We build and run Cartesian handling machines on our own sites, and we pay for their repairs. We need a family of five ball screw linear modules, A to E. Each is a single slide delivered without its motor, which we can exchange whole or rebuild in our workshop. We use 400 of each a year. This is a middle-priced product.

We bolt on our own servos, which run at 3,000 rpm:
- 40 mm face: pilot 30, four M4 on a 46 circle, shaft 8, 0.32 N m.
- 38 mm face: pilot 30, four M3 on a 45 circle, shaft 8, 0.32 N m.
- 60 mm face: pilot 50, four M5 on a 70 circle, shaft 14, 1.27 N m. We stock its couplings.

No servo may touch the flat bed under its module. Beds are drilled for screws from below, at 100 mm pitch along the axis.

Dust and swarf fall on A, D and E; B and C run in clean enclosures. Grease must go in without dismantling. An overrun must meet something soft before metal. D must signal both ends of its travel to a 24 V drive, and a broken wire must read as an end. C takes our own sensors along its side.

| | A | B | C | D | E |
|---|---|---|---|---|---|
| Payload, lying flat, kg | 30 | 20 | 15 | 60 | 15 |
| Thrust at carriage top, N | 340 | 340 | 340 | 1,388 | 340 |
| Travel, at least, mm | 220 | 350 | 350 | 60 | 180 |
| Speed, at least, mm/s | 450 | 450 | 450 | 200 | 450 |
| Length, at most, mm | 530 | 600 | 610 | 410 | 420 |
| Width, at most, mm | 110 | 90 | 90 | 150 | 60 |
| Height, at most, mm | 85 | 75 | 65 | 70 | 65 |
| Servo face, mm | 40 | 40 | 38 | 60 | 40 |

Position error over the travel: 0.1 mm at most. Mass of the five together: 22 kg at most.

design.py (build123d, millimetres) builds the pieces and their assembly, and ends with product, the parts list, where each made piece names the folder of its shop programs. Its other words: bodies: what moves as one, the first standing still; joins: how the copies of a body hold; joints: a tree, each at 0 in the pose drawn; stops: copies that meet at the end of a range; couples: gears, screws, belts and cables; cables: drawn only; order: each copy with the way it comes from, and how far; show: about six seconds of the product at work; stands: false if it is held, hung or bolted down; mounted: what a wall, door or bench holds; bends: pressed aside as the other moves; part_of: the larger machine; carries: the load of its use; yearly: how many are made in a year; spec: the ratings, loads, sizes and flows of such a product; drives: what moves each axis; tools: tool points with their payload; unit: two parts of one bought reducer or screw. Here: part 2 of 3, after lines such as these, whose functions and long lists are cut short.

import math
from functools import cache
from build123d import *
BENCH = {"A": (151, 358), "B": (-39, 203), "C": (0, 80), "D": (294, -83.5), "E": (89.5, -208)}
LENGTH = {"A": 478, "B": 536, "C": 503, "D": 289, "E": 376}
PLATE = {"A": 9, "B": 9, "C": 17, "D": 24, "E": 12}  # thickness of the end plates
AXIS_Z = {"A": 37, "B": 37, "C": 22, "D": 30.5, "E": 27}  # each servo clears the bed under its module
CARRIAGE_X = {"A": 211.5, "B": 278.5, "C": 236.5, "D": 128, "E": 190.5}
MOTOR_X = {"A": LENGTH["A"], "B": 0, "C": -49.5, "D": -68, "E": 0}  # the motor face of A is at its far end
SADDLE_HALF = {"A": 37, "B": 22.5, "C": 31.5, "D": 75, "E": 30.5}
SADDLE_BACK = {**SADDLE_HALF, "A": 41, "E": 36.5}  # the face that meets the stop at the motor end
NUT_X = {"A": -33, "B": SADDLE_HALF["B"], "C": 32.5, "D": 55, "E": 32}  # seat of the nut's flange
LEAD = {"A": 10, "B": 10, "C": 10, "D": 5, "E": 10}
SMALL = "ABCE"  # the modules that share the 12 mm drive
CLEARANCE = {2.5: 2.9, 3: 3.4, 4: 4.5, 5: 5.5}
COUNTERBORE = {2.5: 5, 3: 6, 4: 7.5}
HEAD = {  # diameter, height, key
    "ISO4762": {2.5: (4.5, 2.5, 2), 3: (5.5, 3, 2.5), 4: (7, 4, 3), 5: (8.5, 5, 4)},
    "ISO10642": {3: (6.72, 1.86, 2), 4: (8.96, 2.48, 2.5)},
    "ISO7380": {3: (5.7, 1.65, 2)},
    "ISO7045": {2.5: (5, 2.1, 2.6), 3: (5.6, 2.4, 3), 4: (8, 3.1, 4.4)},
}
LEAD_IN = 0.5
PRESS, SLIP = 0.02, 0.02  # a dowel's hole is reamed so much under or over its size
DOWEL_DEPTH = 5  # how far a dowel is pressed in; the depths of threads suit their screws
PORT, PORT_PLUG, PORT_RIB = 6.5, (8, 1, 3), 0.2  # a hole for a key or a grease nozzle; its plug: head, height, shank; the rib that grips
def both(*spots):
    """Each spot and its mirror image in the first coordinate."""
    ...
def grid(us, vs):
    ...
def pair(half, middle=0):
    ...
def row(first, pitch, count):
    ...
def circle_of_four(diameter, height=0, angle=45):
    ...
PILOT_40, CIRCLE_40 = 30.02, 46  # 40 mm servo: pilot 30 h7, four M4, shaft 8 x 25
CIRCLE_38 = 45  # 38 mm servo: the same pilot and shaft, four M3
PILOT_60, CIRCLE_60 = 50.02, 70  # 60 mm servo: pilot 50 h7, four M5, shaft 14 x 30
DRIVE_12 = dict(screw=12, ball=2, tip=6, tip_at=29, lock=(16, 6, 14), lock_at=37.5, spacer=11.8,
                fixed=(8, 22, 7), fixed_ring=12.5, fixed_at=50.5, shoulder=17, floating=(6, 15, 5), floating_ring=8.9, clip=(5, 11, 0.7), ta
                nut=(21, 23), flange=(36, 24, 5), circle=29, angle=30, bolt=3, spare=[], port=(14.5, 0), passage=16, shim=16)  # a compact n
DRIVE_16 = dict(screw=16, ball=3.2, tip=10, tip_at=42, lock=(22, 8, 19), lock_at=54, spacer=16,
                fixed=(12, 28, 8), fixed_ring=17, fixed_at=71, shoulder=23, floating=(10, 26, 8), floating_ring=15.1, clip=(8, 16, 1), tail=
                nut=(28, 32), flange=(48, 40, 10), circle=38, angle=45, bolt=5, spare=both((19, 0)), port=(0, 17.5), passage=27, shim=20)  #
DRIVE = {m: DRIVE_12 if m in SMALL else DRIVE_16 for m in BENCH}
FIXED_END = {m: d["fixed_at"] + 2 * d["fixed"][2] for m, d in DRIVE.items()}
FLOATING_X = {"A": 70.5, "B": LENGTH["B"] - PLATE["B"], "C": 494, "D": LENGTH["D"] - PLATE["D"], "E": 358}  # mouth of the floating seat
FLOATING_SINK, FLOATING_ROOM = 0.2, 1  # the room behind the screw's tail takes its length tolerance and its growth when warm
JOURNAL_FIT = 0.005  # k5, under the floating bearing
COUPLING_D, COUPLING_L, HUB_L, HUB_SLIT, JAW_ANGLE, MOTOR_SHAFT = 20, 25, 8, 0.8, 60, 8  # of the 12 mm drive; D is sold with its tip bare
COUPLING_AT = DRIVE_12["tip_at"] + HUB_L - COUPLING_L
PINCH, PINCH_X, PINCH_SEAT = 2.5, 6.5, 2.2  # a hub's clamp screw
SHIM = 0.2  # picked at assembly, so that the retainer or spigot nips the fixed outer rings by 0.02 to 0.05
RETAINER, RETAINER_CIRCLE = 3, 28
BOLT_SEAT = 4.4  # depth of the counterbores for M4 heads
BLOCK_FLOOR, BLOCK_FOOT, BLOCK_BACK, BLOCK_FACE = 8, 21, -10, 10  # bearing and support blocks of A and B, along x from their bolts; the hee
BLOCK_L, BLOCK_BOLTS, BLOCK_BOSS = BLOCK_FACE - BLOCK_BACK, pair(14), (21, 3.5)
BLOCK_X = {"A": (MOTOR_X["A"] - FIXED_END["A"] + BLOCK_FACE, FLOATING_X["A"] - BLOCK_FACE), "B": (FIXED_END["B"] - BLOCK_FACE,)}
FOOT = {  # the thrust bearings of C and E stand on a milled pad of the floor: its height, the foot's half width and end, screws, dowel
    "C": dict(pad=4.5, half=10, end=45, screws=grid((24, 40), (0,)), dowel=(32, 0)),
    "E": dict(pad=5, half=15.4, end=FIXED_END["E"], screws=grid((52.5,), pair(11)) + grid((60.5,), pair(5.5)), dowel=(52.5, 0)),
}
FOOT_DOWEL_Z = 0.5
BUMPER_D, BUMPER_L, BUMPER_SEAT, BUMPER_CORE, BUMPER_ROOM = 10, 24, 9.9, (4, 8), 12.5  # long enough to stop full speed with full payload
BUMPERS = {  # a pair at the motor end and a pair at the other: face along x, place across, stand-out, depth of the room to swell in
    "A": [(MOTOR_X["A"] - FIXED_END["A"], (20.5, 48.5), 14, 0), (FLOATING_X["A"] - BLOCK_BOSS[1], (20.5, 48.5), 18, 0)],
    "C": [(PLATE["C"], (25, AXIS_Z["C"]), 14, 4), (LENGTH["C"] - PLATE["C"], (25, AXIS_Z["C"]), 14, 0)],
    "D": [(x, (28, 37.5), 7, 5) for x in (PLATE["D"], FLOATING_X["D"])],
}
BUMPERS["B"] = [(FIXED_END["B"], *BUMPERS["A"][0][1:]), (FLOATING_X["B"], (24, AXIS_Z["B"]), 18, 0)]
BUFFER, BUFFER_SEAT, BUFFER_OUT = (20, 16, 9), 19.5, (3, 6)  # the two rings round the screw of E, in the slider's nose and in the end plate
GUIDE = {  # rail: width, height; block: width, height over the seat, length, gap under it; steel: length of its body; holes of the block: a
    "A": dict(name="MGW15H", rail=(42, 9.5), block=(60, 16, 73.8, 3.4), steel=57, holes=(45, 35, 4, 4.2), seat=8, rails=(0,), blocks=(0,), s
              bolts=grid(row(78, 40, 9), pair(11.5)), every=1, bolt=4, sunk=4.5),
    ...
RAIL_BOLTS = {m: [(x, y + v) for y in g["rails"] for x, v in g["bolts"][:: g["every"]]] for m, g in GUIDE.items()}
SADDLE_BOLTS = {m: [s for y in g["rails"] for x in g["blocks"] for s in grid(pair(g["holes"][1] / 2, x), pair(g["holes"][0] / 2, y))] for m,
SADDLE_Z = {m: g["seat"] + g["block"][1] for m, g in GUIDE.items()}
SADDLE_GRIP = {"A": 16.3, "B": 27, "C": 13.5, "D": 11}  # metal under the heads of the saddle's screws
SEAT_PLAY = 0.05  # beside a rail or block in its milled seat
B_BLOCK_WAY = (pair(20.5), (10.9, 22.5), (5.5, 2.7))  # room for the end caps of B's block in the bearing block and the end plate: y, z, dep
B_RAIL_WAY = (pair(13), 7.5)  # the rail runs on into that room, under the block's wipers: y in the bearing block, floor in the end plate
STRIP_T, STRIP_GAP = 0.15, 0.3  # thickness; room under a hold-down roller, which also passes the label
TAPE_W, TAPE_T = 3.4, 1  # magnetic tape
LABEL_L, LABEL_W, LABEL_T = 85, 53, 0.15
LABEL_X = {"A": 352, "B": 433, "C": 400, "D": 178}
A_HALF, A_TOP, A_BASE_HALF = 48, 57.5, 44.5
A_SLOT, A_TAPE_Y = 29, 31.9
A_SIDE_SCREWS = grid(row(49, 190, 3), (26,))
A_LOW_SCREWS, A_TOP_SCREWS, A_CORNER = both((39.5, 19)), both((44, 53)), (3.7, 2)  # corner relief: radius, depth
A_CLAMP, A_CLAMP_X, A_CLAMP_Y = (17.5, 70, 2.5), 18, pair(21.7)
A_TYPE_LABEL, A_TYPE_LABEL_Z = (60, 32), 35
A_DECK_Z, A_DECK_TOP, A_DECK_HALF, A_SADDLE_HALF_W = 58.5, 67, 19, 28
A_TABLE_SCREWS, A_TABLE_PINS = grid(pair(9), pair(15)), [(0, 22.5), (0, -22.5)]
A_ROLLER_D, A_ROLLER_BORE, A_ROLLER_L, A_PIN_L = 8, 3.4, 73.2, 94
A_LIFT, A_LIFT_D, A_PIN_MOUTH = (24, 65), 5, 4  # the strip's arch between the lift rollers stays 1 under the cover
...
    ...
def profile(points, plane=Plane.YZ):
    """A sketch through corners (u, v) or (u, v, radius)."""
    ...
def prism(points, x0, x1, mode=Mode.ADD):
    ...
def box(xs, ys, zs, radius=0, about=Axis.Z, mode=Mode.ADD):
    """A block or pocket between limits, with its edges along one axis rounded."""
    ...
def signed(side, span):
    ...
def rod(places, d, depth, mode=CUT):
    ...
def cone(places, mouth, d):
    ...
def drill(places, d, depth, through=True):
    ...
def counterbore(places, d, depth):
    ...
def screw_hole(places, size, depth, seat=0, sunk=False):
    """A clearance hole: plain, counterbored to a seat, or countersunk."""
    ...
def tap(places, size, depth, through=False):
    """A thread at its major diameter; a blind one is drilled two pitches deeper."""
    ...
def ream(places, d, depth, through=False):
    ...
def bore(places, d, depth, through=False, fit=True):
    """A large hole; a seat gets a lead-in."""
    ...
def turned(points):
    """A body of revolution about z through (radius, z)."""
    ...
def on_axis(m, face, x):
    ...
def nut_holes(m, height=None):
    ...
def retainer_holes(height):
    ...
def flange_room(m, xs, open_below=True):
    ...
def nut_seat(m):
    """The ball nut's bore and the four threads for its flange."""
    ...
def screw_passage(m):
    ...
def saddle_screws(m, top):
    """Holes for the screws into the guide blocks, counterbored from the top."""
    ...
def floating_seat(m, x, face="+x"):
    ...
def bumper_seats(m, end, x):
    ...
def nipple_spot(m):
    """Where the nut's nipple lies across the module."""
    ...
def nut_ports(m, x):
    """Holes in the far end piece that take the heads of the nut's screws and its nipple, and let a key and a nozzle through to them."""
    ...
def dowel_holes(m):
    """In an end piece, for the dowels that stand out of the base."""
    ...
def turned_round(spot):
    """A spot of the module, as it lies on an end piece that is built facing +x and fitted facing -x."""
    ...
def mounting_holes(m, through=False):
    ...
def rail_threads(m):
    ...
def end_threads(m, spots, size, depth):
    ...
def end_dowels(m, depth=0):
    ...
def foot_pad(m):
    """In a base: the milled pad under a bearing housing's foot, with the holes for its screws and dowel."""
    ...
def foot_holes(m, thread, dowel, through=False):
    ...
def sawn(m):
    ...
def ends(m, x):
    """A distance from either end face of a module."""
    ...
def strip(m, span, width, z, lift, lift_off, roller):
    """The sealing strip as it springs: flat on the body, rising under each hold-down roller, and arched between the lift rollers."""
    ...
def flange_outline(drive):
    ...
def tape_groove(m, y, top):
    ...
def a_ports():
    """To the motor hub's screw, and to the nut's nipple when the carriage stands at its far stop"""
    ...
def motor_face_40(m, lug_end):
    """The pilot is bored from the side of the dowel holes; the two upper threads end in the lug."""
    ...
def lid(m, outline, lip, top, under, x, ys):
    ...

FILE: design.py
def make_b_lid():
    return lid("B", B_LID, B_LIP_T, B_TOP, B_LID_UNDER, B_LID_X, B_LID_Y)


def b_plate_body():
    lug_end, lug_half, lug_z = B_LUG
    prism(whole(B_PLATE + B_LIP), 0, B_LIP_T)
    prism(whole(B_PLATE + B_CORE), B_LIP_T, PLATE["B"])
    prism(whole([(lug_half + 4, lug_z, 1), (lug_half + 4, 60), (lug_half, B_LID_UNDER)]), PLATE["B"], lug_end)
    screw_hole(on("-x", 0, B_END_SCREWS), 4, PLATE["B"], seat=BOLT_SEAT)
    tap(on("+z", B_LID_UNDER, grid((B_LID_X,), B_LID_Y)), 3, 6.3)
    dowel_holes("B")


def make_b_motor_plate():
    with BuildPart() as plate:
        b_plate_body()
        motor_face_40("B", B_LUG[0])
    return plate.part


def make_b_end_plate():
    """Its inner face is the metal stop for the nut's flange."""
    ys, zs, (_, depth) = B_BLOCK_WAY
    with BuildPart() as plate:
        b_plate_body()
        box((PLATE["B"] - depth, PLATE["B"]), pair(ys[1] + 1), (B_RAIL_WAY[1], zs[1]), 2.1, Axis.X, CUT)
        floating_seat("B", PLATE["B"])
        nut_ports("B", PLATE["B"])
        bumper_seats("B", 1, PLATE["B"])
    return plate.part


def make_b_saddle():
    inner, outer = B_EAR_Y
    ear_y = pair((inner + outer) / 2)
    with BuildPart() as saddle:
        prism(whole([(B_SADDLE_HALF_W, SADDLE_Z["B"]), (B_SADDLE_HALF_W, B_WING[0]), (outer, B_WING[0]), (outer, B_EAR_TOP), (inner, B_EAR_TOP), (inner, B_WING[1])]), *pair(SADDLE_HALF["B"]))
        screw_passage("B")
        nut_seat("B")
        saddle_screws("B", B_WING[1])
        tap(on("+z", B_EAR_TOP, grid(B_EAR_HOLES, ear_y)), 4, 10)
        ream(on("+z", B_EAR_TOP, grid((0,), ear_y)), 3, 6)
        tap(on("-y", -outer, B_FLAG_HOLES), 3, 4.5)
    return saddle.part


# ================================================================ module C: low, with a bridge table and a motor bracket
def rail_seats(m, inner):
    """A ledge for each rail, with a shoulder on its outer side."""
    guide = GUIDE[m]
    for side in (1, -1):
        box(BODY[m], signed(side, (inner, guide["rails"][1] + guide["rail"][0] / 2 + SEAT_PLAY)), (guide["seat"], guide["seat"] + 5), mode=CUT)
    rail_threads(m)


def make_c_base():
    with BuildPart() as base:
        prism(whole(C_BASE), *BODY["C"])
        rail_seats("C", 0)
        foot_pad("C")
        mounting_holes("C", through=True)
        ream(end_dowels("C"), 3 - PRESS, DOWEL_DEPTH)
        end_threads("C", C_END_SCREWS, 4, 9.2)
        tap(on("+y", C_BASE_HALF, C_SIDE_SCREWS) + on("-y", -C_BASE_HALF, C_SIDE_SCREWS), 3, 4.8)
    return base.part


def make_c_side_cover():
    depth, edge = C_SIDE_RELIEF
    with BuildPart() as cover:
        prism(C_SIDE, *sawn("C"))
        box(BODY["C"], (C_BASE_HALF, C_BASE_HALF + depth), (edge, C_TOP), mode=CUT)
        screw_hole(on("+y", C_HALF, C_SIDE_SCREWS), 3, C_HALF - C_BASE_HALF, sunk=True)
    return cover.part


def make_c_lid():
    return lid("C", C_LID, C_LIP_T, C_TOP, C_LID_UNDER, C_LID_X, C_LID_Y)


def c_block_body():
    radius = COUNTERBORE[4] / 2
    prism(whole(C_PLATE + C_LIP), 0, C_LIP_T)
    prism(whole(C_PLATE + C_CORE), C_LIP_T, PLATE["C"])
    for y, z in C_END_SCREWS:
        prism([(y - radius, -1), (y + radius, -1), (y + radius, z + radius, radius - 0.1), (y - radius, z + radius, radius - 0.1)], 0, C_END_SEAT, CUT)
    screw_hole(on("-x", C_END_SEAT, C_END_SCREWS), 4, PLATE["C"] - C_END_SEAT)
    tap(on("+z", C_LID_UNDER, grid((C_LID_X,), C_LID_Y)), 3, 6.6)


def fixed_seat(m):
    """A seat for the bearing pair, open toward the motor housing, whose spigot retains it."""
    bore(on_axis(m, "-x", 0), DRIVE[m]["shoulder"], PLATE[m] + 0.5, fit=False)
    bore(on_axis(m, "-x", 0), DRIVE[m]["fixed"][1], MOTOR_X[m] + FIXED_END[m])


def spigot(m, wall, play):
    """Enters the bearing seat and bears on the shim."""
    end = MOTOR_X[m] + DRIVE[m]["fixed_at"] - SHIM
    rod(on_axis(m, "+x", end), DRIVE[m]["fixed"][1] - play, end, Mode.ADD)
    bore(on_axis(m, "+x", end), DRIVE[m]["shoulder"], end + wall + 1, through=True, fit=False)


def make_c_bearing_block():
    """Its foot reaches under the screw and takes the thrust's moment into the floor."""
    foot = FOOT["C"]
    with BuildPart() as block:
        c_block_body()
        box((PLATE["C"], foot["end"]), pair(foot["half"]), (foot["pad"], C_FOOT_TOP), 0.5, Axis.X)
        foot_holes("C", C_FOOT_TOP - foot["pad"], C_FOOT_TOP - foot["pad"], through=True)
        fixed_seat("C")
        bumper_seats("C", 0, PLATE["C"])
        tap(on("-x", 0, C_BRACKET_SCREWS), 3, 10.5)
        ream(on("-x", 0, C_BRACKET_DOWELS), 3 - PRESS, DOWEL_DEPTH)
    return block.part


def make_c_end_block():
    """The floor of its recess is the metal stop for the nut's flange."""
    floor = LENGTH["C"] - FLOATING_X["C"]
    with BuildPart() as block:
        c_block_body()
        flange_room("C", (floor, PLATE["C"]), open_below=False)
        floating_seat("C", floor)
        nut_ports("C", floor)
        bumper_seats("C", 1, PLATE["C"])
        dowel_holes("C")
    return block.part


def make_c_motor_bracket():
    width, height = C_BRACKET
    face, (x0, x1, window) = MOTOR_X["C"], C_WINDOW
    with BuildPart() as bracket:
        box((face, 0), pair(width / 2), pair(height / 2, AXIS_Z["C"]))
        chamfer(bracket.edges().filter_by(Axis.X), 1)
        spigot("C", C_BRACKET_WALL, C_SPIGOT_PLAY)
        ream(on("+x", 0, C_BRACKET_DOWELS), 3 + SLIP, DOWEL_DEPTH + 0.5)  # two dowels centre it
        bore(on_axis("C", "-x", face), C_BRACKET_BORE, -face - C_BRACKET_WALL, fit=False)
        bore(on_axis("C", "-x", face), PILOT_40, 6)
        tap(on("-x", face, circle_of_four(CIRCLE_38, AXIS_Z["C"])), 3, 8)
        counterbore(on("-x", face, C_BRACKET_SCREWS), 6.5, C_BRACKET_SEAT)
        drill(on("+x", 0, C_BRACKET_SCREWS), CLEARANCE[3], -face - C_BRACKET_SEAT)
        with BuildSketch(Plane.XY.offset(AXIS_Z["C"])):
            with Locations(((x0 + x1) / 2, 0)):
                SlotOverall(x1 - x0, window)
        extrude(amount=height, mode=CUT)
    return bracket.part


def make_c_saddle():
    half, (inner, outer), (ridge, ridge_top), face = SADDLE_HALF["C"], C_EAR_Y, C_RIDGE, C_NOTCH[0]
    with BuildPart() as saddle:
        prism(whole([(outer, C_WING[0]), (outer, C_EAR_TOP), (inner, C_EAR_TOP), (inner, C_WING[1]), (ridge, C_WING[1]), (ridge, ridge_top)]), -half, half)
        box((face, 2 * half), pair(inner), (0, C_EAR_TOP), C_NOTCH[1], mode=CUT)
        box((-half, face), pair(C_SADDLE_HALF_W), (SADDLE_Z["C"], C_WING[0]))
        box((face - C_RUN_OUT[0], face), pair(inner), (0, SADDLE_Z["C"] + C_RUN_OUT[1]), mode=CUT)
        box((face, NUT_X["C"]), pair(C_NOSE[0]), pair(C_NOSE[1], AXIS_Z["C"]))
        screw_passage("C")
        nut_seat("C")
        saddle_screws("C", ridge_top)
        tap(on("+z", C_EAR_TOP, C_TABLE_SCREWS), 3, 7)
        ream(on("+z", C_EAR_TOP, C_TABLE_PINS), 3 - PRESS, DOWEL_DEPTH)
    return saddle.part


def make_c_table():
    (half, half_w), thickness = C_TABLE, C_TABLE_TOP - C_EAR_TOP
    with BuildPart() as table:
        box(pair(half), pair(half_w), (C_EAR_TOP, C_TABLE_TOP), 1)
        box(pair(half), pair(C_TABLE_RELIEF[0]), (C_EAR_TOP, C_TABLE_RELIEF[1]), mode=CUT)
        screw_hole(on("+z", C_TABLE_TOP, C_TABLE_SCREWS), 3, thickness, seat=C_TABLE_SEAT)
        ream(on("+z", C_TABLE_TOP, C_TABLE_PINS), 3 + SLIP, thickness, through=True)
        ream(on("+z", C_TABLE_TOP, grid((0,), C_LOAD_Y)), 4, thickness, through=True)
        tap(on("+z", C_TABLE_TOP, grid(C_LOAD_X, C_LOAD_Y)), 4, thickness, through=True)
        tap(on("-y", -half_w, C_FLAG_HOLES), 3, 5)
    return table.part


# ================================================================ module D: wide, two rails, circulating sealing bands
def make_d_base():
    with BuildPart() as base:
        prism(whole(D_BASE), *BODY["D"])
        rail_seats("D", 0)
        mounting_holes("D")
        end_threads("D", D_BASE_SCREWS, 4, 11.2)
        ream(end_dowels("D"), 3 - PRESS, DOWEL_DEPTH)
        for x, y in D_SENSORS:
            box(pair(D_SENSOR[0] / 2 + 3, x), pair(D_SENSOR[1] / 2 + 0.1, y), (D_SENSOR_Z, D_FLOOR), 3.1, mode=CUT)
        tap(on("+z", D_SENSOR_Z, D_SENSORS), 3, D_SENSOR_Z, through=True)
        tap(on("+z", D_FLOOR, D_CLIP_SCREWS), 3, D_FLOOR, through=True)
    return base.part


def make_d_side_cover():
    with BuildPart() as cover:
        prism(D_SIDE, *BODY["D"])
        end_threads("D", D_SIDE_SCREWS[:1], 4, 11.2)
    return cover.part


def make_d_lid():
    with BuildPart() as cover:
        prism(whole(D_LID), *BODY["D"])
        end_threads("D", D_LID_SCREWS, 4, 11.2)
    return cover.part


def d_block_body():
    """An end block with notches for its screw heads, and pockets for the two band rollers. Its inner face is the metal stop."""
    thickness, (radius, depth), (sunk, width, height) = PLATE["D"], D_NOTCH, D_ROLLER_ROOM
    prism(whole(D_BLOCK), 0, thickness)
    for side, flank in ((1, "+y"), (-1, "-y")):
        (lid_y, top_z), (side_y, _), (base_y, base_z) = D_LID_SCREWS[0], D_SIDE_SCREWS[0], D_BASE_SCREWS[0]
        box((0, depth), pair(radius, side * lid_y), (top_z - radius, 2 * D_TOP), radius - 0.5, Axis.X, CUT)
        box((0, depth), signed(side, (side_y - radius, 2 * D_HALF)), (top_z - radius, 2 * D_TOP), radius - 0.5, Axis.X, CUT)
        box((0, depth), signed(side, (base_y - radius, 2 * D_HALF)), pair(radius, base_z), radius - 0.5, Axis.X, CUT)
        box((thickness - sunk, thickness), pair(width / 2, side * D_BAND_Y), pair(height / 2, D_ROLLER_Z), 3.1, Axis.X, CUT)
        ream(on(flank, side * D_HALF, [(D_ROLLER_X[0], D_ROLLER_Z)]), D_PIN[0] - PRESS, D_HALF - D_PIN_Y)
    screw_hole(on("-x", depth, D_LID_SCREWS + D_SIDE_SCREWS + D_BASE_SCREWS), 4, thickness - depth)
    bumper_seats("D", 0, thickness)
    dowel_holes("D")


def socket_holes():
    return [(D_SOCKET[0] + u, D_SOCKET[1] + v) for u, v in D_SOCKET_HOLES]


def make_d_bearing_block():
    with BuildPart() as block:
        d_block_body()
        prism([(*corner, 5.1) for corner in D_WIRE_ROOM], D_WIRE_X, PLATE["D"], CUT)
        tap(on("+x", D_WIRE_X, [D_SPLITTER_SCREW]), 3, 6)
        fixed_seat("D")
        screw_hole(on("+x", PLATE["D"], D_HOUSING_SCREWS), 4, PLATE["D"], seat=D_HOUSING_SEAT)
        drill(on("-x", 0, [D_SOCKET]), 10, D_WIRE_X)
        tap(on("-x", 0, socket_holes()), 2.5, 6.7)
    return block.part


def make_d_end_block():
    with BuildPart() as block:
        d_block_body()
        floating_seat("D", PLATE["D"])
        drill(on("+x", PLATE["D"], [nipple_spot("D")]), PORT, PLATE["D"])  # for the grease nozzle
    return block.part


def make_d_motor_housing():
    (face, neck), (x0, x1, window), z = D_FLANGE_X, D_WINDOW, AXIS_Z["D"]
    with BuildPart() as housing:
        box(D_FLANGE_X, pair(D_FLANGE[0] / 2), pair(D_FLANGE[1] / 2, z), 1, Axis.X)
        box((neck, 0), pair(D_NECK[0] / 2), pair(D_NECK[1] / 2, z), 1, Axis.X)
        spigot("D", D_NECK_WALL, 0.05)  # it centres the housing
        bore(on_axis("D", "-x", face), D_NECK_BORE, -face - D_NECK_WALL, fit=False)
        bore(on_axis("D", "-x", face), PILOT_60, 2.5)
        box((x0, x1), pair(window / 2), (0, D_TOP), 2.1, mode=CUT)
        tap(on("-x", face, circle_of_four(CIRCLE_60, z)), 5, neck - face, through=True)
        tap(on("+x", 0, D_HOUSING_SCREWS), 4, 8.1)
        drill(on("+y", D_NECK[0] / 2, D_KEY_HOLES), D_KEY_D, D_NECK[0] / 2 - 9)
    return housing.part


def make_d_motor_adapter():
    face, back, z = MOTOR_X["D"], D_FLANGE_X[0], AXIS_Z["D"]
    with BuildPart() as adapter:
        box((face, back), pair(D_FLANGE[0] / 2 - 0.5), pair(D_FLANGE[1] / 2, z))
        chamfer(adapter.edges().filter_by(Axis.X), D_CORNER)
        rod(on_axis("D", "+x", back + 2), PILOT_60 - 0.06, 2, Mode.ADD)
        bore(on_axis("D", "-x", face), 44, back + 2 - face, through=True, fit=False)
        bore(on_axis("D", "-x", face), PILOT_60, 9)
        screw_hole(on("-x", face, circle_of_four(CIRCLE_60, z)), 5, back - face)
    return adapter.part


def d_saddle_section():
    width, height, middle = D_TUNNEL
    with BuildSketch(Plane.YZ) as section:
        add(profile(whole(D_SADDLE), Plane.XY))
        with Locations((0, AXIS_Z["D"])):
            Circle(DRIVE_16["passage"] / 2, mode=CUT)
        with Locations(*both((D_BAND_Y, middle))):
            RectangleRounded(width, height, 0.6, mode=CUT)
    return section.sketch


def make_d_saddle():
    """Block seats and bars are milled; the blocks of the +y rail bear against a shoulder."""
    half, flank = SADDLE_HALF["D"], GUIDE["D"]["rails"][1] - GUIDE["D"]["block"][0] / 2
    with BuildPart() as saddle:
        extrude(d_saddle_section(), half, both=True)
        box(pair(half), pair(D_HALF), (D_BAR_TOP, D_BAR_TOP + D_STOCK), mode=CUT)
        for side, play in ((1, SEAT_PLAY), (-1, D_STOCK)):
            box(pair(half), signed(side, (flank - play, D_HALF)), (0, SADDLE_Z["D"]), mode=CUT)
            box(signed(side, (D_BAR_HALF, half)), pair(D_HALF), (D_BAND_Z, D_BAR_TOP), mode=CUT)
        box((NUT_X["D"], half), pair(D_NUT_ROOM), (0, D_TOP), mode=CUT)
        nut_seat("D")
        screw_hole(on("+z", D_WING_TOP, SADDLE_BOLTS["D"]), 4, D_WING_TOP - SADDLE_Z["D"], seat=D_WING_TOP - SADDLE_Z["D"] - SADDLE_GRIP["D"])
        tap(on("+z", D_BAR_TOP, grid(D_BAR_HOLES, pair(D_BAND_Y))), 5, 10)
        tap(on("+z", D_BAND_Z, grid(pair(D_BAND_SCREW), pair(D_BAND_Y))), 4, 6.3)
    return saddle.part


def make_d_roller():
    with BuildPart() as roller:
        Cylinder((D_ROLLER_D - D_ROLLER_PLAY) / 2, D_ROLLER_L)
        Cylinder(D_ROLLER_BORE / 2, D_ROLLER_L, mode=CUT)
    return roller.part


# ================================================================ module E: rails embedded in the walls
def make_e_base():
    with BuildPart() as base:
        prism(whole(E_BASE), *BODY["E"])
        box(BODY["E"], pair(E_GROOVE_Y), E_GROOVE_Z, mode=CUT)
        foot_pad("E")
        mounting_holes("E")
        tap(on("+z", E_BASE_TOP, grid(E_LEDGE_X, pair(E_LEDGE_Y))), 3, 4.3)
        tap(on("+x", BODY["E"][1], E_END_SCREWS), 3, 8.3)
        ream(end_dowels("E"), 3 - PRESS, DOWEL_DEPTH)
    return base.part


def raceway(y, toward, x0, x1):
    """A gothic arch for the balls at y, with its root toward +y or -y: what two circles share, each touching a ball on one flank."""
    shift = E_ARCH_R - E_BALL_D / 2
    with BuildSketch(Plane.YZ.offset(x0)) as section:
        for angle, mode in ((E_CONTACT, Mode.ADD), (-E_CONTACT, Mode.INTERSECT)):
            with Locations((y - toward * shift * math.cos(math.radians(angle)), E_BALL_Z - shift * math.sin(math.radians(angle)))):
                Circle(E_ARCH_R, mode=mode)
    extrude(section.sketch, x1 - x0, mode=CUT)


def e_entries():
    """The axis of the lead-in at each end of an insert, from its mouth inward."""
    length, depth = E_ENTRY
    return [[(x - way * length, E_RACE_Y + 2 * depth, E_BALL_Z), (x + way * 1.5 * length, E_RACE_Y - depth / 2, E_BALL_Z)] for x, way in zip(sawn("E"), (1, -1))]


def make_e_rail_insert():
    width, root = E_RELIEF
    with BuildPart() as insert:
        box(sawn("E"), E_INSERT_Y, pair(E_INSERT_H / 2, E_BALL_Z))
        raceway(E_RACE_Y, 1, *BODY["E"])
        with BuildSketch(Plane.YZ) as slot:
            with Locations((E_RACE_Y, E_BALL_Z)):
                SlotOverall(2 * (root - E_RACE_Y), width)
        extrude(slot.sketch, LENGTH["E"], mode=CUT)
        for mouth, inner in (map(Vector, ends) for ends in e_entries()):
            rod([Plane(mouth, z_dir=mouth - inner).location], E_BALL_D, (mouth - inner).length)
    return insert.part

def make_e_top_strip():
    with BuildPart() as ledge:
        prism(E_LEDGE, *sawn("E"))
        tape_groove("E", E_TAPE_Y, E_TOP)
        screw_hole(on("+z", E_TOP, grid(E_LEDGE_X, (E_LEDGE_Y,))), 3, E_TOP - E_BASE_TOP, sunk=True)
    return ledge.part


def e_outline(top):
    return whole([*E_WAIST, (E_HALF, top - 0.8), (E_HALF - 0.8, top)])


def e_boss(x0, x1, bottom):
    """The part of an end piece that stands in the base's channel, clear of its extruded walls."""
    box((x0, x1), pair(FOOT["E"]["half"]), (bottom, E_BASE_TOP - 0.2), 1, Axis.X)


def make_e_motor_housing():
    (_, outside, width), end, (x0, x1, window) = DRIVE_12["fixed"], FIXED_END["E"], E_WINDOW
    with BuildPart() as housing:
        prism(e_outline(E_FLANGE[1]), 0, E_FLANGE[0])
        prism(e_outline(E_TOP), E_FLANGE[0], E_HOUSING)
        e_boss(E_HOUSING, end, FOOT["E"]["pad"])
        bore(on_axis("E", "+x", end), DRIVE_12["shoulder"], E_BEARING_WALL + 1, through=True, fit=False)
        bore(on_axis("E", "+x", end), outside, 2 * width + SHIM)
        bore(on_axis("E", "-x", 0), E_ROOM, end - E_BEARING_WALL, fit=False)
        bore(on_axis("E", "-x", 0), PILOT_40, 6)
        tap(on("-x", 0, circle_of_four(CIRCLE_40, AXIS_Z["E"])), 4, 9)
        tap(on("+x", end, retainer_holes(AXIS_Z["E"])), 3, 6)
        foot_holes("E", 8.1, 6)
        drill(on("+y", E_HALF, [E_KEY_HOLE]), PORT, E_HALF - PINCH_X)
        counterbore(on("+y", E_HALF, [E_KEY_HOLE]), PORT_PLUG[0] + 0.5, E_HALF - E_KEY_SEAT)
        box((x0, x1), pair(window / 2), (AXIS_Z["E"], E_TOP), 3.1, mode=CUT)
        tap(on("+z", E_TOP, grid(E_CLAMP_X[:1], E_CLAMP_Y)), 3, 5.5)
    return housing.part


def make_e_end_plate():
    """Its boss is the metal stop for the nut's screws; the far cap runs under it. Two ports lie in line with the nipples."""
    boss = LENGTH["E"] - E_BOSS_X
    with BuildPart() as plate:
        prism(e_outline(E_TOP), 0, PLATE["E"])
        e_boss(PLATE["E"], boss, E_NOSE_Z + 0.3)
        bore(on_axis("E", "+x", boss), BUFFER_SEAT, BUFFER[2] - BUFFER_OUT[1])
        floating_seat("E", LENGTH["E"] - FLOATING_X["E"])
        drill(on("+x", boss, [turned_round(nipple_spot("E")), E_FEED]), PORT, boss)
        dowel_holes("E")
        screw_hole(on("-x", 0, E_END_SCREWS), 3, PLATE["E"], seat=E_END_SEAT)
        tap(on("+z", E_TOP, grid((LENGTH["E"] - E_CLAMP_X[1],), E_CLAMP_Y)), 3, 5.5)
    return plate.part


def rod_seat(x, zs):
    box(pair(E_ROD_D / 2 + 0.05, x), pair(E_ROD_L / 2 + 1.5), zs, 1.6, mode=CUT)


def make_e_slider():
    """One piece of steel: ball tracks with their half-rounds, nut housing, neck and the four mounting pads. Its nose is the metal stop."""
    half, pad_y, tip = SADDLE_HALF["E"], sum(E_PAD_Y) / 2, SADDLE_HALF["E"] + E_GUIDE_R
    with BuildPart() as slider:
        with BuildSketch(Plane.XY.offset(E_BODY_Z[0])) as tracks:
            Rectangle(2 * half, 2 * E_BODY_HALF)
            with Locations(*grid(pair(half), pair(E_TURN_Y))):
                Circle(E_GUIDE_R)
            fillet([v for v in tracks.vertices() if abs(v.X) < half + 0.1 and abs(v.Y) < E_BODY_HALF - 0.1], E_GUIDE_ROOT)
        extrude(tracks.sketch, E_NOSE_Z - E_BODY_Z[0])
        box((-SADDLE_BACK["E"], NUT_X["E"]), pair(E_BODY_HALF), (E_NOSE_Z, E_BODY_Z[1]))
        box(pair(half), pair(E_NECK), (E_BODY_Z[1], E_WING[0]))
        box(pair(half), pair(E_PAD_Y[1]), (E_WING[0], E_SEAT_Z), 1.5)
        box(pair(half), pair(E_PAD_Y[0]), (E_WING[1], E_SEAT_Z), mode=CUT)
        for side in (1, -1):
            box(signed(side, (E_DECK_HALF, 2 * half)), pair(E_PAD_Y[0]), (E_NECK_TOP, E_SEAT_Z), 3.1, mode=CUT)
            for end in (1, -1):
                box(signed(end, (E_PAD_X, half)), signed(side, E_PAD_Y), (E_SEAT_Z, E_PAD_TOP), 1.5)
            rod_seat(side * E_LIFT[0], (E_LIFT[1] - E_ROD_D / 2, E_SEAT_Z))
            raceway(side * E_RACE_Y, -side, -tip, tip)
        screw_passage("E")
        nut_seat("E")
        bore(on_axis("E", "-x", -SADDLE_BACK["E"]), BUFFER_SEAT, BUFFER[2] - BUFFER_OUT[0])
        for face, way in (("+x", 1), ("-x", -1)):
            drill(on(face, way * tip, both((E_RETURN_Y, E_BALL_Z))), E_RETURN_D, tip)
            ream(on(face, way * half, E_CAP_SCREWS), E_CAP_SPIGOT[0] + SLIP, E_CAP_SPIGOT[1] + 0.3)
            tap(on(face, way * half, E_CAP_SCREWS), 2.5, 7.6)
        tap(on("+z", E_PAD_TOP, grid(pair(E_PAD_HOLE), pair(pad_y))), 4, 7)
        ream(on("+z", E_PAD_TOP, [(E_PAD_PIN, pad_y), (-E_PAD_PIN, -pad_y)]), 3, 5)
        tap(on("+z", E_SEAT_Z, grid((0,), pair(pad_y))), 3, 4.4)
    return slider.part


def e_cap_grooves():
    """Round-bottomed grooves in a cap's inner face, as diameter and the ends of the axis: over each half-round, and the grease way."""
    (d, depth), (width, z) = E_GUIDE_WAY, E_FEED_WAY
    return [*[(d, [(depth - d / 2, y, v) for v in pair(E_CAP, E_BALL_Z)]) for y in pair(E_TURN_Y)], (width, [(0, y, z) for y in pair(E_RETURN_Y)])]


def make_e_return_cap():
    """Scoops the balls out of each raceway and turns them into its return bore. Two spigots locate it."""
    (radius, height), (spigot_d, spigot_l) = E_TURN, E_CAP_SPIGOT
    with BuildPart() as turn:
        Cylinder(radius, height)
        fillet(turn.edges().filter_by(GeomType.CIRCLE), E_BALL_D / 2)
    with BuildPart() as cap:
        tongue = [(y, E_BALL_Z - h, *r) for y, h, *r in E_SCOOP] + [(y, E_BALL_Z + h, *r) for y, h, *r in E_SCOOP[::-1]]
        prism(whole([(E_BODY_HALF, E_CAP_Z[0]), *tongue, (E_BODY_HALF, E_CAP_Z[1])]), 0, E_CAP)
        rod(on("-x", -spigot_l, E_CAP_SCREWS), spigot_d, spigot_l, Mode.ADD)
        for side, flank in ((1, "+y"), (-1, "-y")):
            box((E_SCOOP_END[0], E_CAP), signed(side, (E_SCOOP_END[1], E_HALF)), E_CAP_Z, mode=CUT)
            drill(on(flank, side * E_SCOOP_END[1], [(E_WIRE_X, E_BALL_Z)]), E_WIRE - E_WIRE_GRIP, E_SCOOP_END[1] - E_WIRE_TIP + 0.5, through=False)
        with Locations(*[(0, y, E_BALL_Z) for y in pair(E_TURN_Y)]):
            add(turn.part, mode=CUT)
        for d, (start, end) in e_cap_grooves():
            rod([Plane(start, z_dir=Vector(start) - Vector(end)).location], d, math.dist(start, end))
        screw_hole(on("+x", E_CAP, E_CAP_SCREWS), 2.5, E_CAP + spigot_l, seat=E_CAP_SEAT)
        tap(on("+x", E_CAP, [E_FEED]), 3, E_CAP, through=True)
    return cap.part


def make_e_retaining_wire():
    half = SADDLE_HALF["E"] + E_WIRE_X
    with BuildPart() as wire:
        with BuildLine(Plane.XY.offset(E_BALL_Z)) as path:
            FilletPolyline((-half, E_WIRE_TIP), (-half, E_WIRE_Y), (half, E_WIRE_Y), (half, E_WIRE_TIP), radius=E_WIRE_BEND)
        with BuildSketch(Plane(path.line @ 0, z_dir=path.line % 0)):
            Circle(E_WIRE / 2)
        sweep()
    return wire.part


def make_e_buffer():
    outside, inside, length = BUFFER
    with BuildPart() as ring:
        turned([(inside / 2, 0), (outside / 2, 0), (outside / 2, length), (inside / 2, length)])
    return ring.part


def make_e_carriage_cover():
    (half, half_w), slider, rod_top = E_COVER, SADDLE_HALF["E"], E_PRESS[1] + E_ROD_D / 2
    with BuildPart() as cover:
        box(pair(half), pair(half_w), (E_WING[0], E_COVER_SEAM), 2)
        box(pair(half - 0.6), pair(half_w - 0.6), (E_COVER_SEAM, E_COVER_TOP), 2)
        chamfer(cover.edges().group_by(Axis.Z)[-1], 1)
        box(pair(slider + 0.8), pair(E_PAD_Y[1] + 0.5), (E_WING[0], E_SEAT_Z), 3.1, mode=CUT)
        box(pair(half), pair(E_STRIP_W / 2 + 1), (E_WING[0], E_TUNNEL_TOP), mode=CUT)
        for side in (1, -1):
            rod_seat(side * E_PRESS[0], (E_WING[0], rod_top))
            for end in (1, -1):
                box(signed(end, (E_PAD_X - 0.15, slider + 0.15)), signed(side, (E_PAD_Y[0] - 0.15, E_PAD_Y[1] + 0.15)), (E_SEAT_Z, E_COVER_TOP), 1.6, mode=CUT)
        screw_hole(on("+z", E_COVER_TOP, grid((0,), pair(sum(E_PAD_Y) / 2))), 3, E_COVER_TOP - E_SEAT_Z)
    return cover.part


def make_e_strip_rod():
    with BuildPart() as roller:
        Cylinder(E_ROD_D / 2, E_ROD_L)
    return roller.part


E_STRIP_SPAN = (E_CLAMP_X[0] - E_CLAMP[0] / 2, E_CLAMP_X[1] + E_CLAMP[0] / 2)


def make_e_strip():
    with BuildPart() as band:
        strip("E", E_STRIP_SPAN, E_STRIP_W, E_TOP, E_LIFT, E_LIFT_OFF, E_ROD_D)
        rod(on("+z", E_TOP + STRIP_T, grid(E_CLAMP_X, E_CLAMP_Y)), CLEARANCE[3], STRIP_T)
    return band.part


def make_e_strip_clamp():
    length, width, thickness = E_CLAMP
    with BuildPart() as clamp:
        box(pair(length / 2), pair(width / 2), (0, thickness), 0.8)
        rod(on("+z", thickness, grid((0,), E_CLAMP_Y)), CLEARANCE[3], thickness)
    return clamp.part


# ================================================================ bought parts
@cache
def make_screw(standard, d, length):
    head, height, key = HEAD[standard][d]
    r, tip = head / 2, 0.12 * d
    crown = {
        "ISO4762": [(d / 2, 0), (r, 0), (r, 0.9 * height), (r - 0.1 * height, height), (0, height)],
        "ISO10642": [(d / 2, -height), (r, 0), (0, 0)],
        "ISO7380": [(d / 2, 0), (r, 0), (r, 0.15 * height), (0.75 * r, 0.7 * height), (0.45 * r, height), (0, height)],
        "ISO7045": [(d / 2, 0), (r, 0), (r, 0.45 * height), (0.85 * r, 0.8 * height), (0.57 * r, height), (0, height)],
    }[standard]
    with BuildPart() as screw:
        turned([(0, -length), (d / 2 - tip, -length), (d / 2, tip - length), *crown])
        with BuildSketch(Plane.XY.offset(crown[-1][1])):
            if standard == "ISO7045":
                Rectangle(key, key / 4)
                Rectangle(key / 4, key)
            else:
                RegularPolygon(key / 2, 6, major_radius=False)
        extrude(amount=-0.55 * height, mode=CUT)
    return screw.part


@cache
def make_dowel(d, length):
    r, edge = d / 2, d / 10
    with BuildPart() as pin:
        turned([(0, 0), (r - edge, 0), (r, edge), (r, length - edge), (r - edge, length), (0, length)])
    return pin.part


def floating_at(m):
    return abs(FLOATING_X[m] - MOTOR_X[m]) + FLOATING_SINK


def make_ball_screw(m):
    """A rolled screw, bought with its ends machined; z from the motor face."""
    drive, seat = DRIVE[m], floating_at(m)
    journal, _, width = drive["floating"]
    groove, _, clip = drive["clip"]
    steps = [(drive["tip"], drive["tip_at"]), (drive["fixed"][0], drive["lock_at"] - 0.5), (drive["screw"], FIXED_END[m]),
             (drive["floating_ring"] - 0.5, seat - 1), (journal + JOURNAL_FIT, seat), (groove, seat + width), (journal, seat + width + clip + 0.05), (0, seat + width + drive["tail"])]
    points = [(0, steps[0][1])] + [p for (d, z), (_, end) in zip(steps, steps[1:]) for p in ((d / 2, z), (d / 2, end))] + [(0, steps[-1][1])]
    with BuildPart() as groove:
        with BuildLine() as turn:
            Helix(LEAD[m], LEAD[m], drive["screw"] / 2 + 0.15)
        with BuildSketch(Plane(turn.line @ 0, z_dir=turn.line % 0)):
            Circle(drive["ball"] / 2 + 0.05)
        sweep(is_frenet=True)
    first = FIXED_END[m] - LEAD[m] / 3
    with BuildPart() as shaft:
        turned(points)
        chamfer(shaft.edges().group_by(Axis.Z)[0] + shaft.edges().group_by(Axis.Z)[-1], 0.3)
        with Locations(*[(0, 0, z) for z in row(first, LEAD[m], math.ceil((seat + drive["ball"] - first) / LEAD[m]))]):
            add(groove.part, mode=CUT)
    return shaft.part


def grease_port(m):
    """In the nut's own frame: on the flange's face, or on its rim where the support block of A bars the way."""
    outside, _, thickness = DRIVE[m]["flange"]
    return on("-x", -outside / 2, [(0, thickness / 2)]) if m == "A" else on("+z", thickness, [DRIVE[m]["port"]])


def make_ball_nut(m):
    drive = DRIVE[m]
    (d, length), flange = drive["nut"], drive["flange"][2]
    with BuildPart() as nut:
        extrude(flange_outline(drive), flange)
        turned([(0, 0), (0, -length), (d / 2 - LEAD_IN, -length), (d / 2, LEAD_IN - length), (d / 2, 0)])
        rod(on("+z", flange, [(0, 0)]), drive["screw"] + 0.1, flange + length)
        rod(on("+z", flange, nut_holes(m, 0) + drive["spare"]), CLEARANCE[drive["bolt"]], flange)
        rod(grease_port(m), 3, 4.5)
    return nut.part


def make_grease_nipple():
    with BuildPart() as nipple:
        with BuildSketch():
            RegularPolygon(2.5, 6, major_radius=False)
        extrude(amount=3)
        rod([Location()], 3, 3.5, Mode.ADD)
        cone([Pos(0, 0, 3)], 3, 1.2)
    return nipple.part


def make_port_plug():
    (head, height, shank), r = PORT_PLUG, PORT / 2
    with BuildPart() as plug:
        turned([(0, -shank), (r - LEAD_IN, -shank), (r + PORT_RIB, 1.2 - shank), (r + PORT_RIB, 1.8 - shank), (r, 2 - shank), (r, 0), (head / 2, 0), (head / 2, height, 0.6), (0, height)])
    return plug.part


def make_set_screw():
    with BuildPart() as screw:
        turned([(0, -4), (1.15, -4), (1.5, -3.65), (1.5, 0), (0, 0)])
        with BuildSketch():
            RegularPolygon(0.75, 6, major_radius=False)
        extrude(amount=-1.5, mode=CUT)
    return screw.part


def make_d_motor_screw():
    """A socket head screw with its two captive washers; z = 0 is under them."""
    (plain, plain_t), (spring, spring_t) = D_WASHERS
    with BuildPart() as screw:
        with Locations((0, 0, plain_t + spring_t)):
            add(make_screw("ISO4762", *D_MOTOR_SCREW))
        turned([(0, 0), (plain / 2, 0), (plain / 2, plain_t), (spring / 2, plain_t), (spring / 2, plain_t + spring_t), (0, plain_t + spring_t)])
    return screw.part


def make_inner_ring(sizes, ring):
    d, _, width = sizes
    with BuildPart() as inner:
        turned([(d / 2, 0), (ring / 2, 0), (ring / 2, width), (d / 2, width)])
    return inner.part


def make_outer_ring(sizes, ring):
    _, d, width = sizes
    r, inner, land = d / 2, ring / 2 + 0.25, (d + ring) / 4 + 0.5
    with BuildPart() as outer:
        turned([(inner, 0.2), (land, 0.2), (land, 0), (r - 0.3, 0), (r, 0.3), (r, width - 0.3), (r - 0.3, width), (land, width), (land, width - 0.2), (inner, width - 0.2)])
    return outer.part


def make_shim(drive):
    with BuildPart() as shim:
        Cylinder(drive["fixed"][1] / 2 - 0.05, SHIM, align=(Align.CENTER, Align.CENTER, Align.MIN))
        rod(on("+z", SHIM, [(0, 0)]), drive["shim"], SHIM)
    return shim.part


def make_clip(drive):
    groove, outside, thickness = drive["clip"]
    with BuildPart() as clip:
        with BuildSketch():
            Circle(outside / 2)
            Circle(groove / 2, mode=CUT)
            Polygon((0, -0.42 * groove), (outside, -0.42 * groove), (outside, 0.42 * groove), (0, 0.42 * groove), align=None, mode=CUT)
        extrude(amount=thickness)
    return clip.part


def make_lock_nut(drive):
    d, height, flats = drive["lock"]
    with BuildPart() as nut:
        with BuildSketch():
            Circle(d / 2)
            RegularPolygon(flats / 2, 6, major_radius=False, mode=Mode.INTERSECT)
            Circle(drive["fixed"][0] / 2, mode=CUT)
        extrude(amount=height)
        rod(on("+y", flats / 2, [(0, height / 2)]) + on("-y", -flats / 2, [(0, height / 2)]), 1.8, 1.2)  # sockets of its two set screws
    return nut.part


def jaws(first, count):
    """Sectors of a jaw coupling, as a sketch."""
    r = COUPLING_D / 2
    with BuildSketch() as sectors:
        for angle in row(first, 360 / count, count):
            Polygon((0, 0), *[(2 * r * math.cos(a), 2 * r * math.sin(a)) for a in map(math.radians, pair(JAW_ANGLE / 2, angle))], align=None)
        Circle(r, mode=Mode.INTERSECT)
        Circle(0.6 * r, mode=CUT)
    return sectors.sketch


def pinch_seat():
    return on("+y", PINCH_SEAT, [(PINCH_X, HUB_L / 2)])[0]


def make_coupling_hub(shaft):
    """A slit clamping hub with two jaws."""
    r = COUPLING_D / 2
    with BuildPart() as hub:
        turned([(shaft / 2, 0), (r - 0.3, 0), (r, 0.3), (r, HUB_L), (shaft / 2, HUB_L)])
        extrude(jaws(90, 2).moved(Pos(0, 0, HUB_L)), COUPLING_L - 2 * HUB_L - 1, dir=(0, 0, 1))
        box((0, r), pair(HUB_SLIT / 2), (0, HUB_L), mode=CUT)
        rod([pinch_seat() * Pos(0, 0, r)], COUNTERBORE[PINCH], r)
        rod([pinch_seat()], CLEARANCE[PINCH], PINCH_SEAT)
        rod([pinch_seat()], PINCH, COUPLING_D)
    return hub.part


def make_spider():
    with BuildPart() as spider:
        with BuildSketch():
            Circle(COUPLING_D / 2 - 0.2)
            Circle(MOTOR_SHAFT / 2 + 0.3, mode=CUT)
            add(jaws(0, 4), mode=CUT)
        extrude(amount=COUPLING_L - 2 * HUB_L)
    return spider.part


def rail_section(guide, play=0.0):
    width, height = guide["rail"]
    half, z = width / 2 + play, 0.68 * height
    return whole([(half, 0), (half, z - 1 + play), (half - 0.7, z - 0.3 + play), (half - 0.7, z + 0.3 - play), (half, z + 1 - play), (half, height - 0.4 + play), (half - 0.4, height + play)])


def make_rail(m):
    guide = GUIDE[m]
    height = guide["rail"][1]
    with BuildPart() as rail:
        prism(rail_section(guide), *guide["span"])
        rod(on("+z", height, guide["bolts"]), CLEARANCE[guide["bolt"]], height)
        rod(on("+z", height, guide["bolts"]), 2 * guide["bolt"], guide["sunk"])
    return rail.part


def guide_threads(m):
    across, along, _, _ = GUIDE[m]["holes"]
    return grid(pair(along / 2), pair(across / 2))


def make_guide_block(m):
    """A steel body between two end caps with wipers."""
    guide = GUIDE[m]
    (width, top, length, gap), (_, _, size, depth) = guide["block"], guide["holes"]
    with BuildPart() as block:
        box(pair(guide["steel"] / 2), pair(width / 2), (gap, top))
        box(pair(length / 2), pair(width / 2 - 0.3), (gap, top - 0.4))
        prism(rail_section(guide, 0.03), -length, length, CUT)
        rod(on("+z", top, guide_threads(m)), size, depth)
    return block.part


def make_magnetic_tape(m):
    with BuildPart() as tape:
        box((BODY[m][0] + 1, BODY[m][1] - 1), pair(TAPE_W / 2), (-TAPE_T, 0))
    return tape.part


def make_label(roof):
    """The plain film, lying over the crease of a lid."""
    (y0, z0), (y1, z1) = roof
    edge = [(LABEL_W / 2, z0 + (z1 - z0) * (LABEL_W / 2 - y0) / (y1 - y0)), *([(y0, z0)] if z1 != z0 else [])]
    with BuildPart() as label:
        prism(whole(edge) + whole([(y, z + LABEL_T) for y, z in edge])[::-1], 0, LABEL_L)
    return label.part


def make_a_type_label():
    with BuildPart() as label:
        box(*[pair(side / 2) for side in A_TYPE_LABEL], (0, LABEL_T), 1)
    return label.part


def make_square_nut():
    side, height = C_NUT
    with BuildPart() as nut:
        box(pair(side / 2), pair(side / 2), (0, height))
        rod(on("+z", height, [(0, 0)]), 3, height)
    return nut.part


def make_band():
    """From one end of a carriage bar round both rollers to its other end. Cut 1% short, and stretched onto its screws."""
    near, far = D_ROLLER_X
    with BuildPart() as band:
        with BuildSketch(Plane.XZ):
            with Locations(((near + far) / 2, D_ROLLER_Z)):
                SlotCenterToCenter(far - near, D_ROLLER_D + 2 * D_BAND_T)
                SlotCenterToCenter(far - near, D_ROLLER_D, mode=CUT)
        extrude(amount=D_BAND_W / 2, both=True)
        box(pair(D_BAR_HALF + 0.3, CARRIAGE_X["D"]), pair(D_BAND_W), (D_ROLLER_Z, D_TOP), mode=CUT)
        rod(on("+z", D_TOP, grid(pair(D_BAND_SCREW, CARRIAGE_X["D"]), (0,))), 4.2, D_TOP - D_ROLLER_Z)
    return band.part


def make_sensor():
    """A flat inductive sensor; it senses upward at its +x end."""
    length, width, height = D_SENSOR
    with BuildPart() as sensor:
        box(pair(length / 2), pair(width / 2), (0, height), 0.8)
        rod(on("+z", height, [(0, 0)]), 3.2, height)
        rod(on("+z", height, [(0, 0)]), 6.2, height - D_SENSOR_SEAT)
        rod(on("+z", height, [(D_SENSOR_SPOT, 0)]), 5, 0.1)
    return sensor.part


def lead_plug_section(play=0.0):
    """One corner is cut off as the key."""
    _, width, height = D_LEAD_PLUG
    u, v = width / 2 + play, height / 2 + play
    return [(-u, -v), (u, -v), (u, v - 1.2), (u - 1.2, v), (-u, v)]


def make_d_splitter():
    """Two keyed sockets on one four-core tail; x from its back."""
    length, width = D_SPLITTER
    with BuildPart() as splitter:
        box((0, length), pair(width / 2, D_SENSOR_Y), D_SPLITTER_Z, 1.5, Axis.X)
        for y, z in D_LEAD_PORTS:
            prism([(y + u, z + v) for u, v in lead_plug_section(-PRESS / 2)], length - D_LEAD_PLUG_IN, length, CUT)
        rod(on("+x", length, [D_SPLITTER_SCREW]), CLEARANCE[3], length)
        rod(on("+x", length, [D_SPLITTER_SCREW]), COUNTERBORE[3], length - D_SPLITTER_SEAT)
    return splitter.part


def make_d_lead_plug():
    with BuildPart() as plug:
        prism(lead_plug_section(), 0, D_LEAD_PLUG[0])
    return plug.part


def make_d_cable_clip():
    with BuildPart() as clip:
        box(pair(3), (0, D_CLIP_REACH + 3.5), (0, D_CLIP_TAB))
        rod(on("+x", 3, [(0, D_CLIP_R)]), 2 * D_CLIP_R, 6, Mode.ADD)
        rod(on("+x", 3, [(0, D_CLIP_R)]), D_CABLE, 6)
        rod(on("+z", D_CLIP_TAB, [(0, D_CLIP_REACH)]), 3.2, D_CLIP_TAB)
    return clip.part


def make_socket():
    side, thickness = D_SOCKET_FLANGE
    with BuildPart() as socket:
        box(pair(side / 2), pair(side / 2), (0, thickness), 2.5)
        turned([(0, -9), (4.75, -9), (4.75, 0), (5.5, 0), (5.5, 6), (6, 6), (6, 11), (0, 11)])
        rod(on("+z", -9, grid(pair(D_CUPS), pair(D_CUPS))), 1.6, 3, Mode.ADD)
        rod(on("+z", thickness, D_SOCKET_HOLES), CLEARANCE[2.5], thickness)
    return socket.part


def make_plug():
    """Coupling ring, ribbed shell and cable clamp."""
    ribs = [p for z in row(24, 2, 4) for p in ((6.2, z), (5.6, z + 0.5), (6.2, z + 1))]
    with BuildPart() as plug:
        turned([(0, 11), (6, 11), (6, 6.5), (7.2, 6.5), (7.7, 7), (7.7, 14.5), (7.2, 15), (5.5, 15), (5.5, 16), (6.2, 16), *ribs, (6.2, 32), (4.5, 34), (4.5, 41), (2.5, 41), (2.5, 34), (0, 34)])
        for side in (1, -1):
            box(signed(side, (3.5, 7.5)), pair(1.8), (35.5, 40.5))
    return plug.part


def make_ball():
    with BuildPart() as ball:
        Sphere(E_BALL_D / 2)
    return ball.part


# ================================================================ where everything goes, in each module's coordinates
HERE = [Location()]
TURN = Rot(0, 0, 180)


def far_end(m):
    """An end piece, or a side piece for the -y side, turned about the module's middle."""
    return Pos(LENGTH[m], 0, 0) * TURN


def other_side(m):
    return Pos(sum(BODY[m]), 0, 0) * TURN


def carried(m, places=HERE):
    return [Pos(CARRIAGE_X[m], 0, 0) * p for p in places]


def at_both_ends(m, places):
    return places + [far_end(m) * p for p in places]


def along(m, distance, places=HERE):
    """On the screw's axis, so far from the motor face, with z pointing away from the motor."""
    return [on_axis(m, "-x" if m == "A" else "+x", MOTOR_X[m])[0] * Pos(0, 0, distance) * p for p in places]


def on_nut(m, places=HERE):
    return along(m, abs(CARRIAGE_X[m] + NUT_X[m] - MOTOR_X[m]), places)


def across(spots, length=0):
    """Rollers and pins that lie along y at (x, z)."""
    return on("+y", -length / 2, spots)


def drive_places(modules):
    """The drive train, from the lock nut to the floating bearing."""
    table = {}
    for m in modules:
        d = DRIVE[m]
        bearings = along(m, d["fixed_at"]) + along(m, d["fixed_at"] + d["fixed"][2])
        for name, places in {
            "lock nut": along(m, d["lock_at"]),
            "bearing spacer": along(m, d["lock_at"] + d["lock"][1]),
            "shim": along(m, d["fixed_at"] - SHIM),
            "fixed inner ring": bearings,
            "fixed outer ring": bearings,
            "floating inner ring": along(m, floating_at(m)),
            "floating outer ring": along(m, floating_at(m)),
            "clip": along(m, floating_at(m) + d["floating"][2]),
            "nut screw": on_nut(m, on("+z", d["flange"][2], nut_holes(m, 0))),
        }.items():
            table.setdefault(part(m, name), {})[m] = places
    return table


def part(m, name):
    """The name of a drive part: the 12 mm ones are shared."""
    return name.capitalize() if m in SMALL else f"{m} {name}"


def ways(m):
    """Toward the motor end, and away from it."""
    return ("+x", "-x") if m == "A" else ("-x", "+x")


def bumper_places(m):
    return [p for face, (x, spot, stand_out, _) in zip(ways(m)[::-1], BUMPERS[m]) for p in on(face, x - WAY[face][0] * (BUMPER_L - stand_out), both(spot))]


def travel(m):
    """From bumper to bumper, measured from the place as drawn."""
    way = WAY[ways(m)[1]][0]
    stops = zip((FIXED_END["E"] + RETAINER, E_BOSS_X), BUFFER_OUT) if m == "E" else [(x, stand_out) for x, _, stand_out, _ in BUMPERS[m]]
    (x0, out0), (x1, out1) = stops
    return sorted([x0 + way * (out0 + SADDLE_BACK[m]) - CARRIAGE_X[m], x1 - way * (out1 + SADDLE_FRONT[m]) - CARRIAGE_X[m]])


def ball_circuit():
    """The balls of the +y circuit as (x, y), evenly spaced from the middle of the turn at +x."""
    half, middle, radius = SADDLE_HALF["E"], E_TURN_Y, E_RACE_Y - E_TURN_Y
    quarter, straight = 90 / E_TURN_STEP, 2 * half / E_BALL_D  # in balls
    spots = []
    for k in range(E_CIRCUIT // 2 + 1):
        s = k * (4 * quarter + 2 * straight) / E_CIRCUIT
        run = min(max(s - quarter, 0), straight)
        angle = math.radians((s - run) * E_TURN_STEP)
        spots += [(half - run * E_BALL_D + radius * math.cos(angle), middle + side * radius * math.sin(angle)) for side in ((1, -1) if k else (1,))]
    return sorted(spots)


E_BALLS = [(x, side * y) for x, y in ball_circuit() for side in (1, -1)]


HUBS = [Rot(0, 0, 90), Pos(0, 0, COUPLING_L) * Rot(0, 180, 0)]
COUPLING = {"Screw hub": HUBS[1:], "Spider": [Pos(0, 0, HUB_L)], "Motor hub": HUBS[:1], "Hub screw": [hub * pinch_seat() for hub in HUBS]}
PLACES = {
    **drive_places(BENCH),
    **{name: {m: along(m, COUPLING_AT, places) for m in SMALL} for name, places in COUPLING.items()},
    "Bumper": {m: bumper_places(m) for m in "ABCD"},
    "Grease nipple": {m: on_nut(m, grease_port(m)) + (carried(m, on("+x", SADDLE_HALF[m] + E_CAP, [E_FEED])) if m == "E" else []) for m in BENCH},
    "Port plug": {"A": a_ports(), "D": on("+x", LENGTH["D"], [nipple_spot("D")]), "E": on("+x", LENGTH["E"], [nipple_spot("E"), E_FEED]) + on("+y", E_KEY_SEAT, [E_KEY_HOLE])},
    "End dowel": {m: end_dowels(m, DOWEL_DEPTH) for m in BENCH},
    "Bearing block": {"A": [Pos(BLOCK_X["A"][0], 0, 0) * TURN], "B": [Pos(BLOCK_X["B"][0], 0, 0)]},
    "Block screw": {m: on("-z", BOLT_SEAT, grid(xs, BLOCK_BOLTS)) for m, xs in BLOCK_X.items()},
    "Block dowel": {**{m: on("+z", BLOCK_FLOOR - DOWEL_DEPTH, grid(xs, (0,))) for m, xs in BLOCK_X.items()}, **{m: on("+z", FOOT_DOWEL_Z, [foot["dowel"]]) for m, foot in FOOT.items()}},
    "Bearing retainer": {m: along(m, FIXED_END[m]) for m in "ABE"},
    "Retainer screw": {m: along(m, FIXED_END[m], on("+z", RETAINER, retainer_holes(0))) for m in "ABE"},
    "End screw": {"A": at_both_ends("A", on("-x", BOLT_SEAT, A_LOW_SCREWS)), "B": at_both_ends("B", on("-x", BOLT_SEAT, B_END_SCREWS))},
    "Lid screw": {"B": on("+z", B_TOP, grid(ends("B", B_LID_X), B_LID_Y)), "C": on("+z", C_TOP, grid(ends("C", C_LID_X), C_LID_Y))},
    "Flat label": {"A": [Pos(LABEL_X["A"], 0, A_TOP + STRIP_T)], "D": [Pos(LABEL_X["D"], D_LABEL_Y, D_TOP)]},
}
OWN = {  # pieces of one module: its letter begins the name
    **{f"{m} {name}": HERE for m in BENCH for name in ("base",)},
    **{f"{m} ball screw": along(m, 0) for m in BENCH},
    **{f"{m} ball nut": on_nut(m) for m in BENCH},
    **{f"{m} rail": [Pos(0, y, g["seat"]) for y in g["rails"]] for m, g in GUIDE.items()},

    **{f"{m} guide block": carried(m, [Pos(x, y, g["seat"]) for y in g["rails"] for x in g["blocks"]]) for m, g in GUIDE.items()},
    **{f"{m} rail screw": on("+z", g["seat"] + g["rail"][1] - g["sunk"], RAIL_BOLTS[m]) for m, g in GUIDE.items()},
    **{f"{m} saddle": carried(m) for m in GUIDE},
    **{f"{m} saddle screw": carried(m, on("+z", SADDLE_Z[m] + SADDLE_GRIP[m], SADDLE_BOLTS[m])) for m in GUIDE},
    **{f"{m} side cover": HERE + [other_side(m)] for m in "CD"},
    **{f"{m} lid": HERE for m in "BCD"},
    **{f"{m} label": [Pos(LABEL_X[m], 0, 0)] for m in "BC"},
    "A side cover": [other_side("A")],
    "A service cover": HERE,
    "A support block": [Pos(BLOCK_X["A"][1], 0, 0)],
    "A end plate": HERE,
    "A type label": on("-x", 0, [(0, A_TYPE_LABEL_Z)]),
    "A motor plate": [far_end("A")],
    "A corner screw": at_both_ends("A", on("-x", A_CORNER[1], A_TOP_SCREWS)),
    "A side screw": on("+y", A_HALF, A_SIDE_SCREWS) + on("-y", -A_HALF, A_SIDE_SCREWS),
    "A magnetic tape": [Pos(0, y, A_TOP) for y in (A_TAPE_Y, -A_TAPE_Y)],
    "A table": carried("A"),
    "A table screw": carried("A", on("+z", A_DECK_TOP - BOLT_SEAT, A_TABLE_SCREWS)),
    "A table dowel": carried("A", on("+z", A_DECK_Z - DOWEL_DEPTH, A_TABLE_PINS)),
    "A lift roller": carried("A", across(both(A_LIFT))),
    "A roller": carried("A", across(both(A_PRESS))),
    "A roller pin": carried("A", across(both(A_LIFT, A_PRESS), A_PIN_L)),
    "A roller frame": carried("A", HERE + [TURN]),
    "A frame screw": carried("A", on("+z", A_TAB_SEAT, both(*A_TAB_SCREWS))),
    "A carriage cover": carried("A"),
    "A cover screw": carried("A", on("+y", A_HALF, both(A_COVER_SCREW)) + on("-y", -A_HALF, both(A_COVER_SCREW))),
    "A strip": HERE,
    "A strip clamp": [Pos(x, 0, A_TOP + STRIP_T) for x in ends("A", A_CLAMP_X)],
    "A clamp screw": on("+z", A_TOP + STRIP_T + A_CLAMP[2], grid(ends("A", A_CLAMP_X), A_CLAMP_Y)),
    "B motor plate": HERE,
    "B end plate": [far_end("B")],
    "C bearing block": HERE,
    "C end block": [far_end("C")],
    "C end screw": at_both_ends("C", on("-x", C_END_SEAT, C_END_SCREWS)),
    "C foot screw": on("-z", 0, FOOT["C"]["screws"]),
    "C motor bracket": HERE,
    "C bracket dowel": on("-x", DOWEL_DEPTH, C_BRACKET_DOWELS),
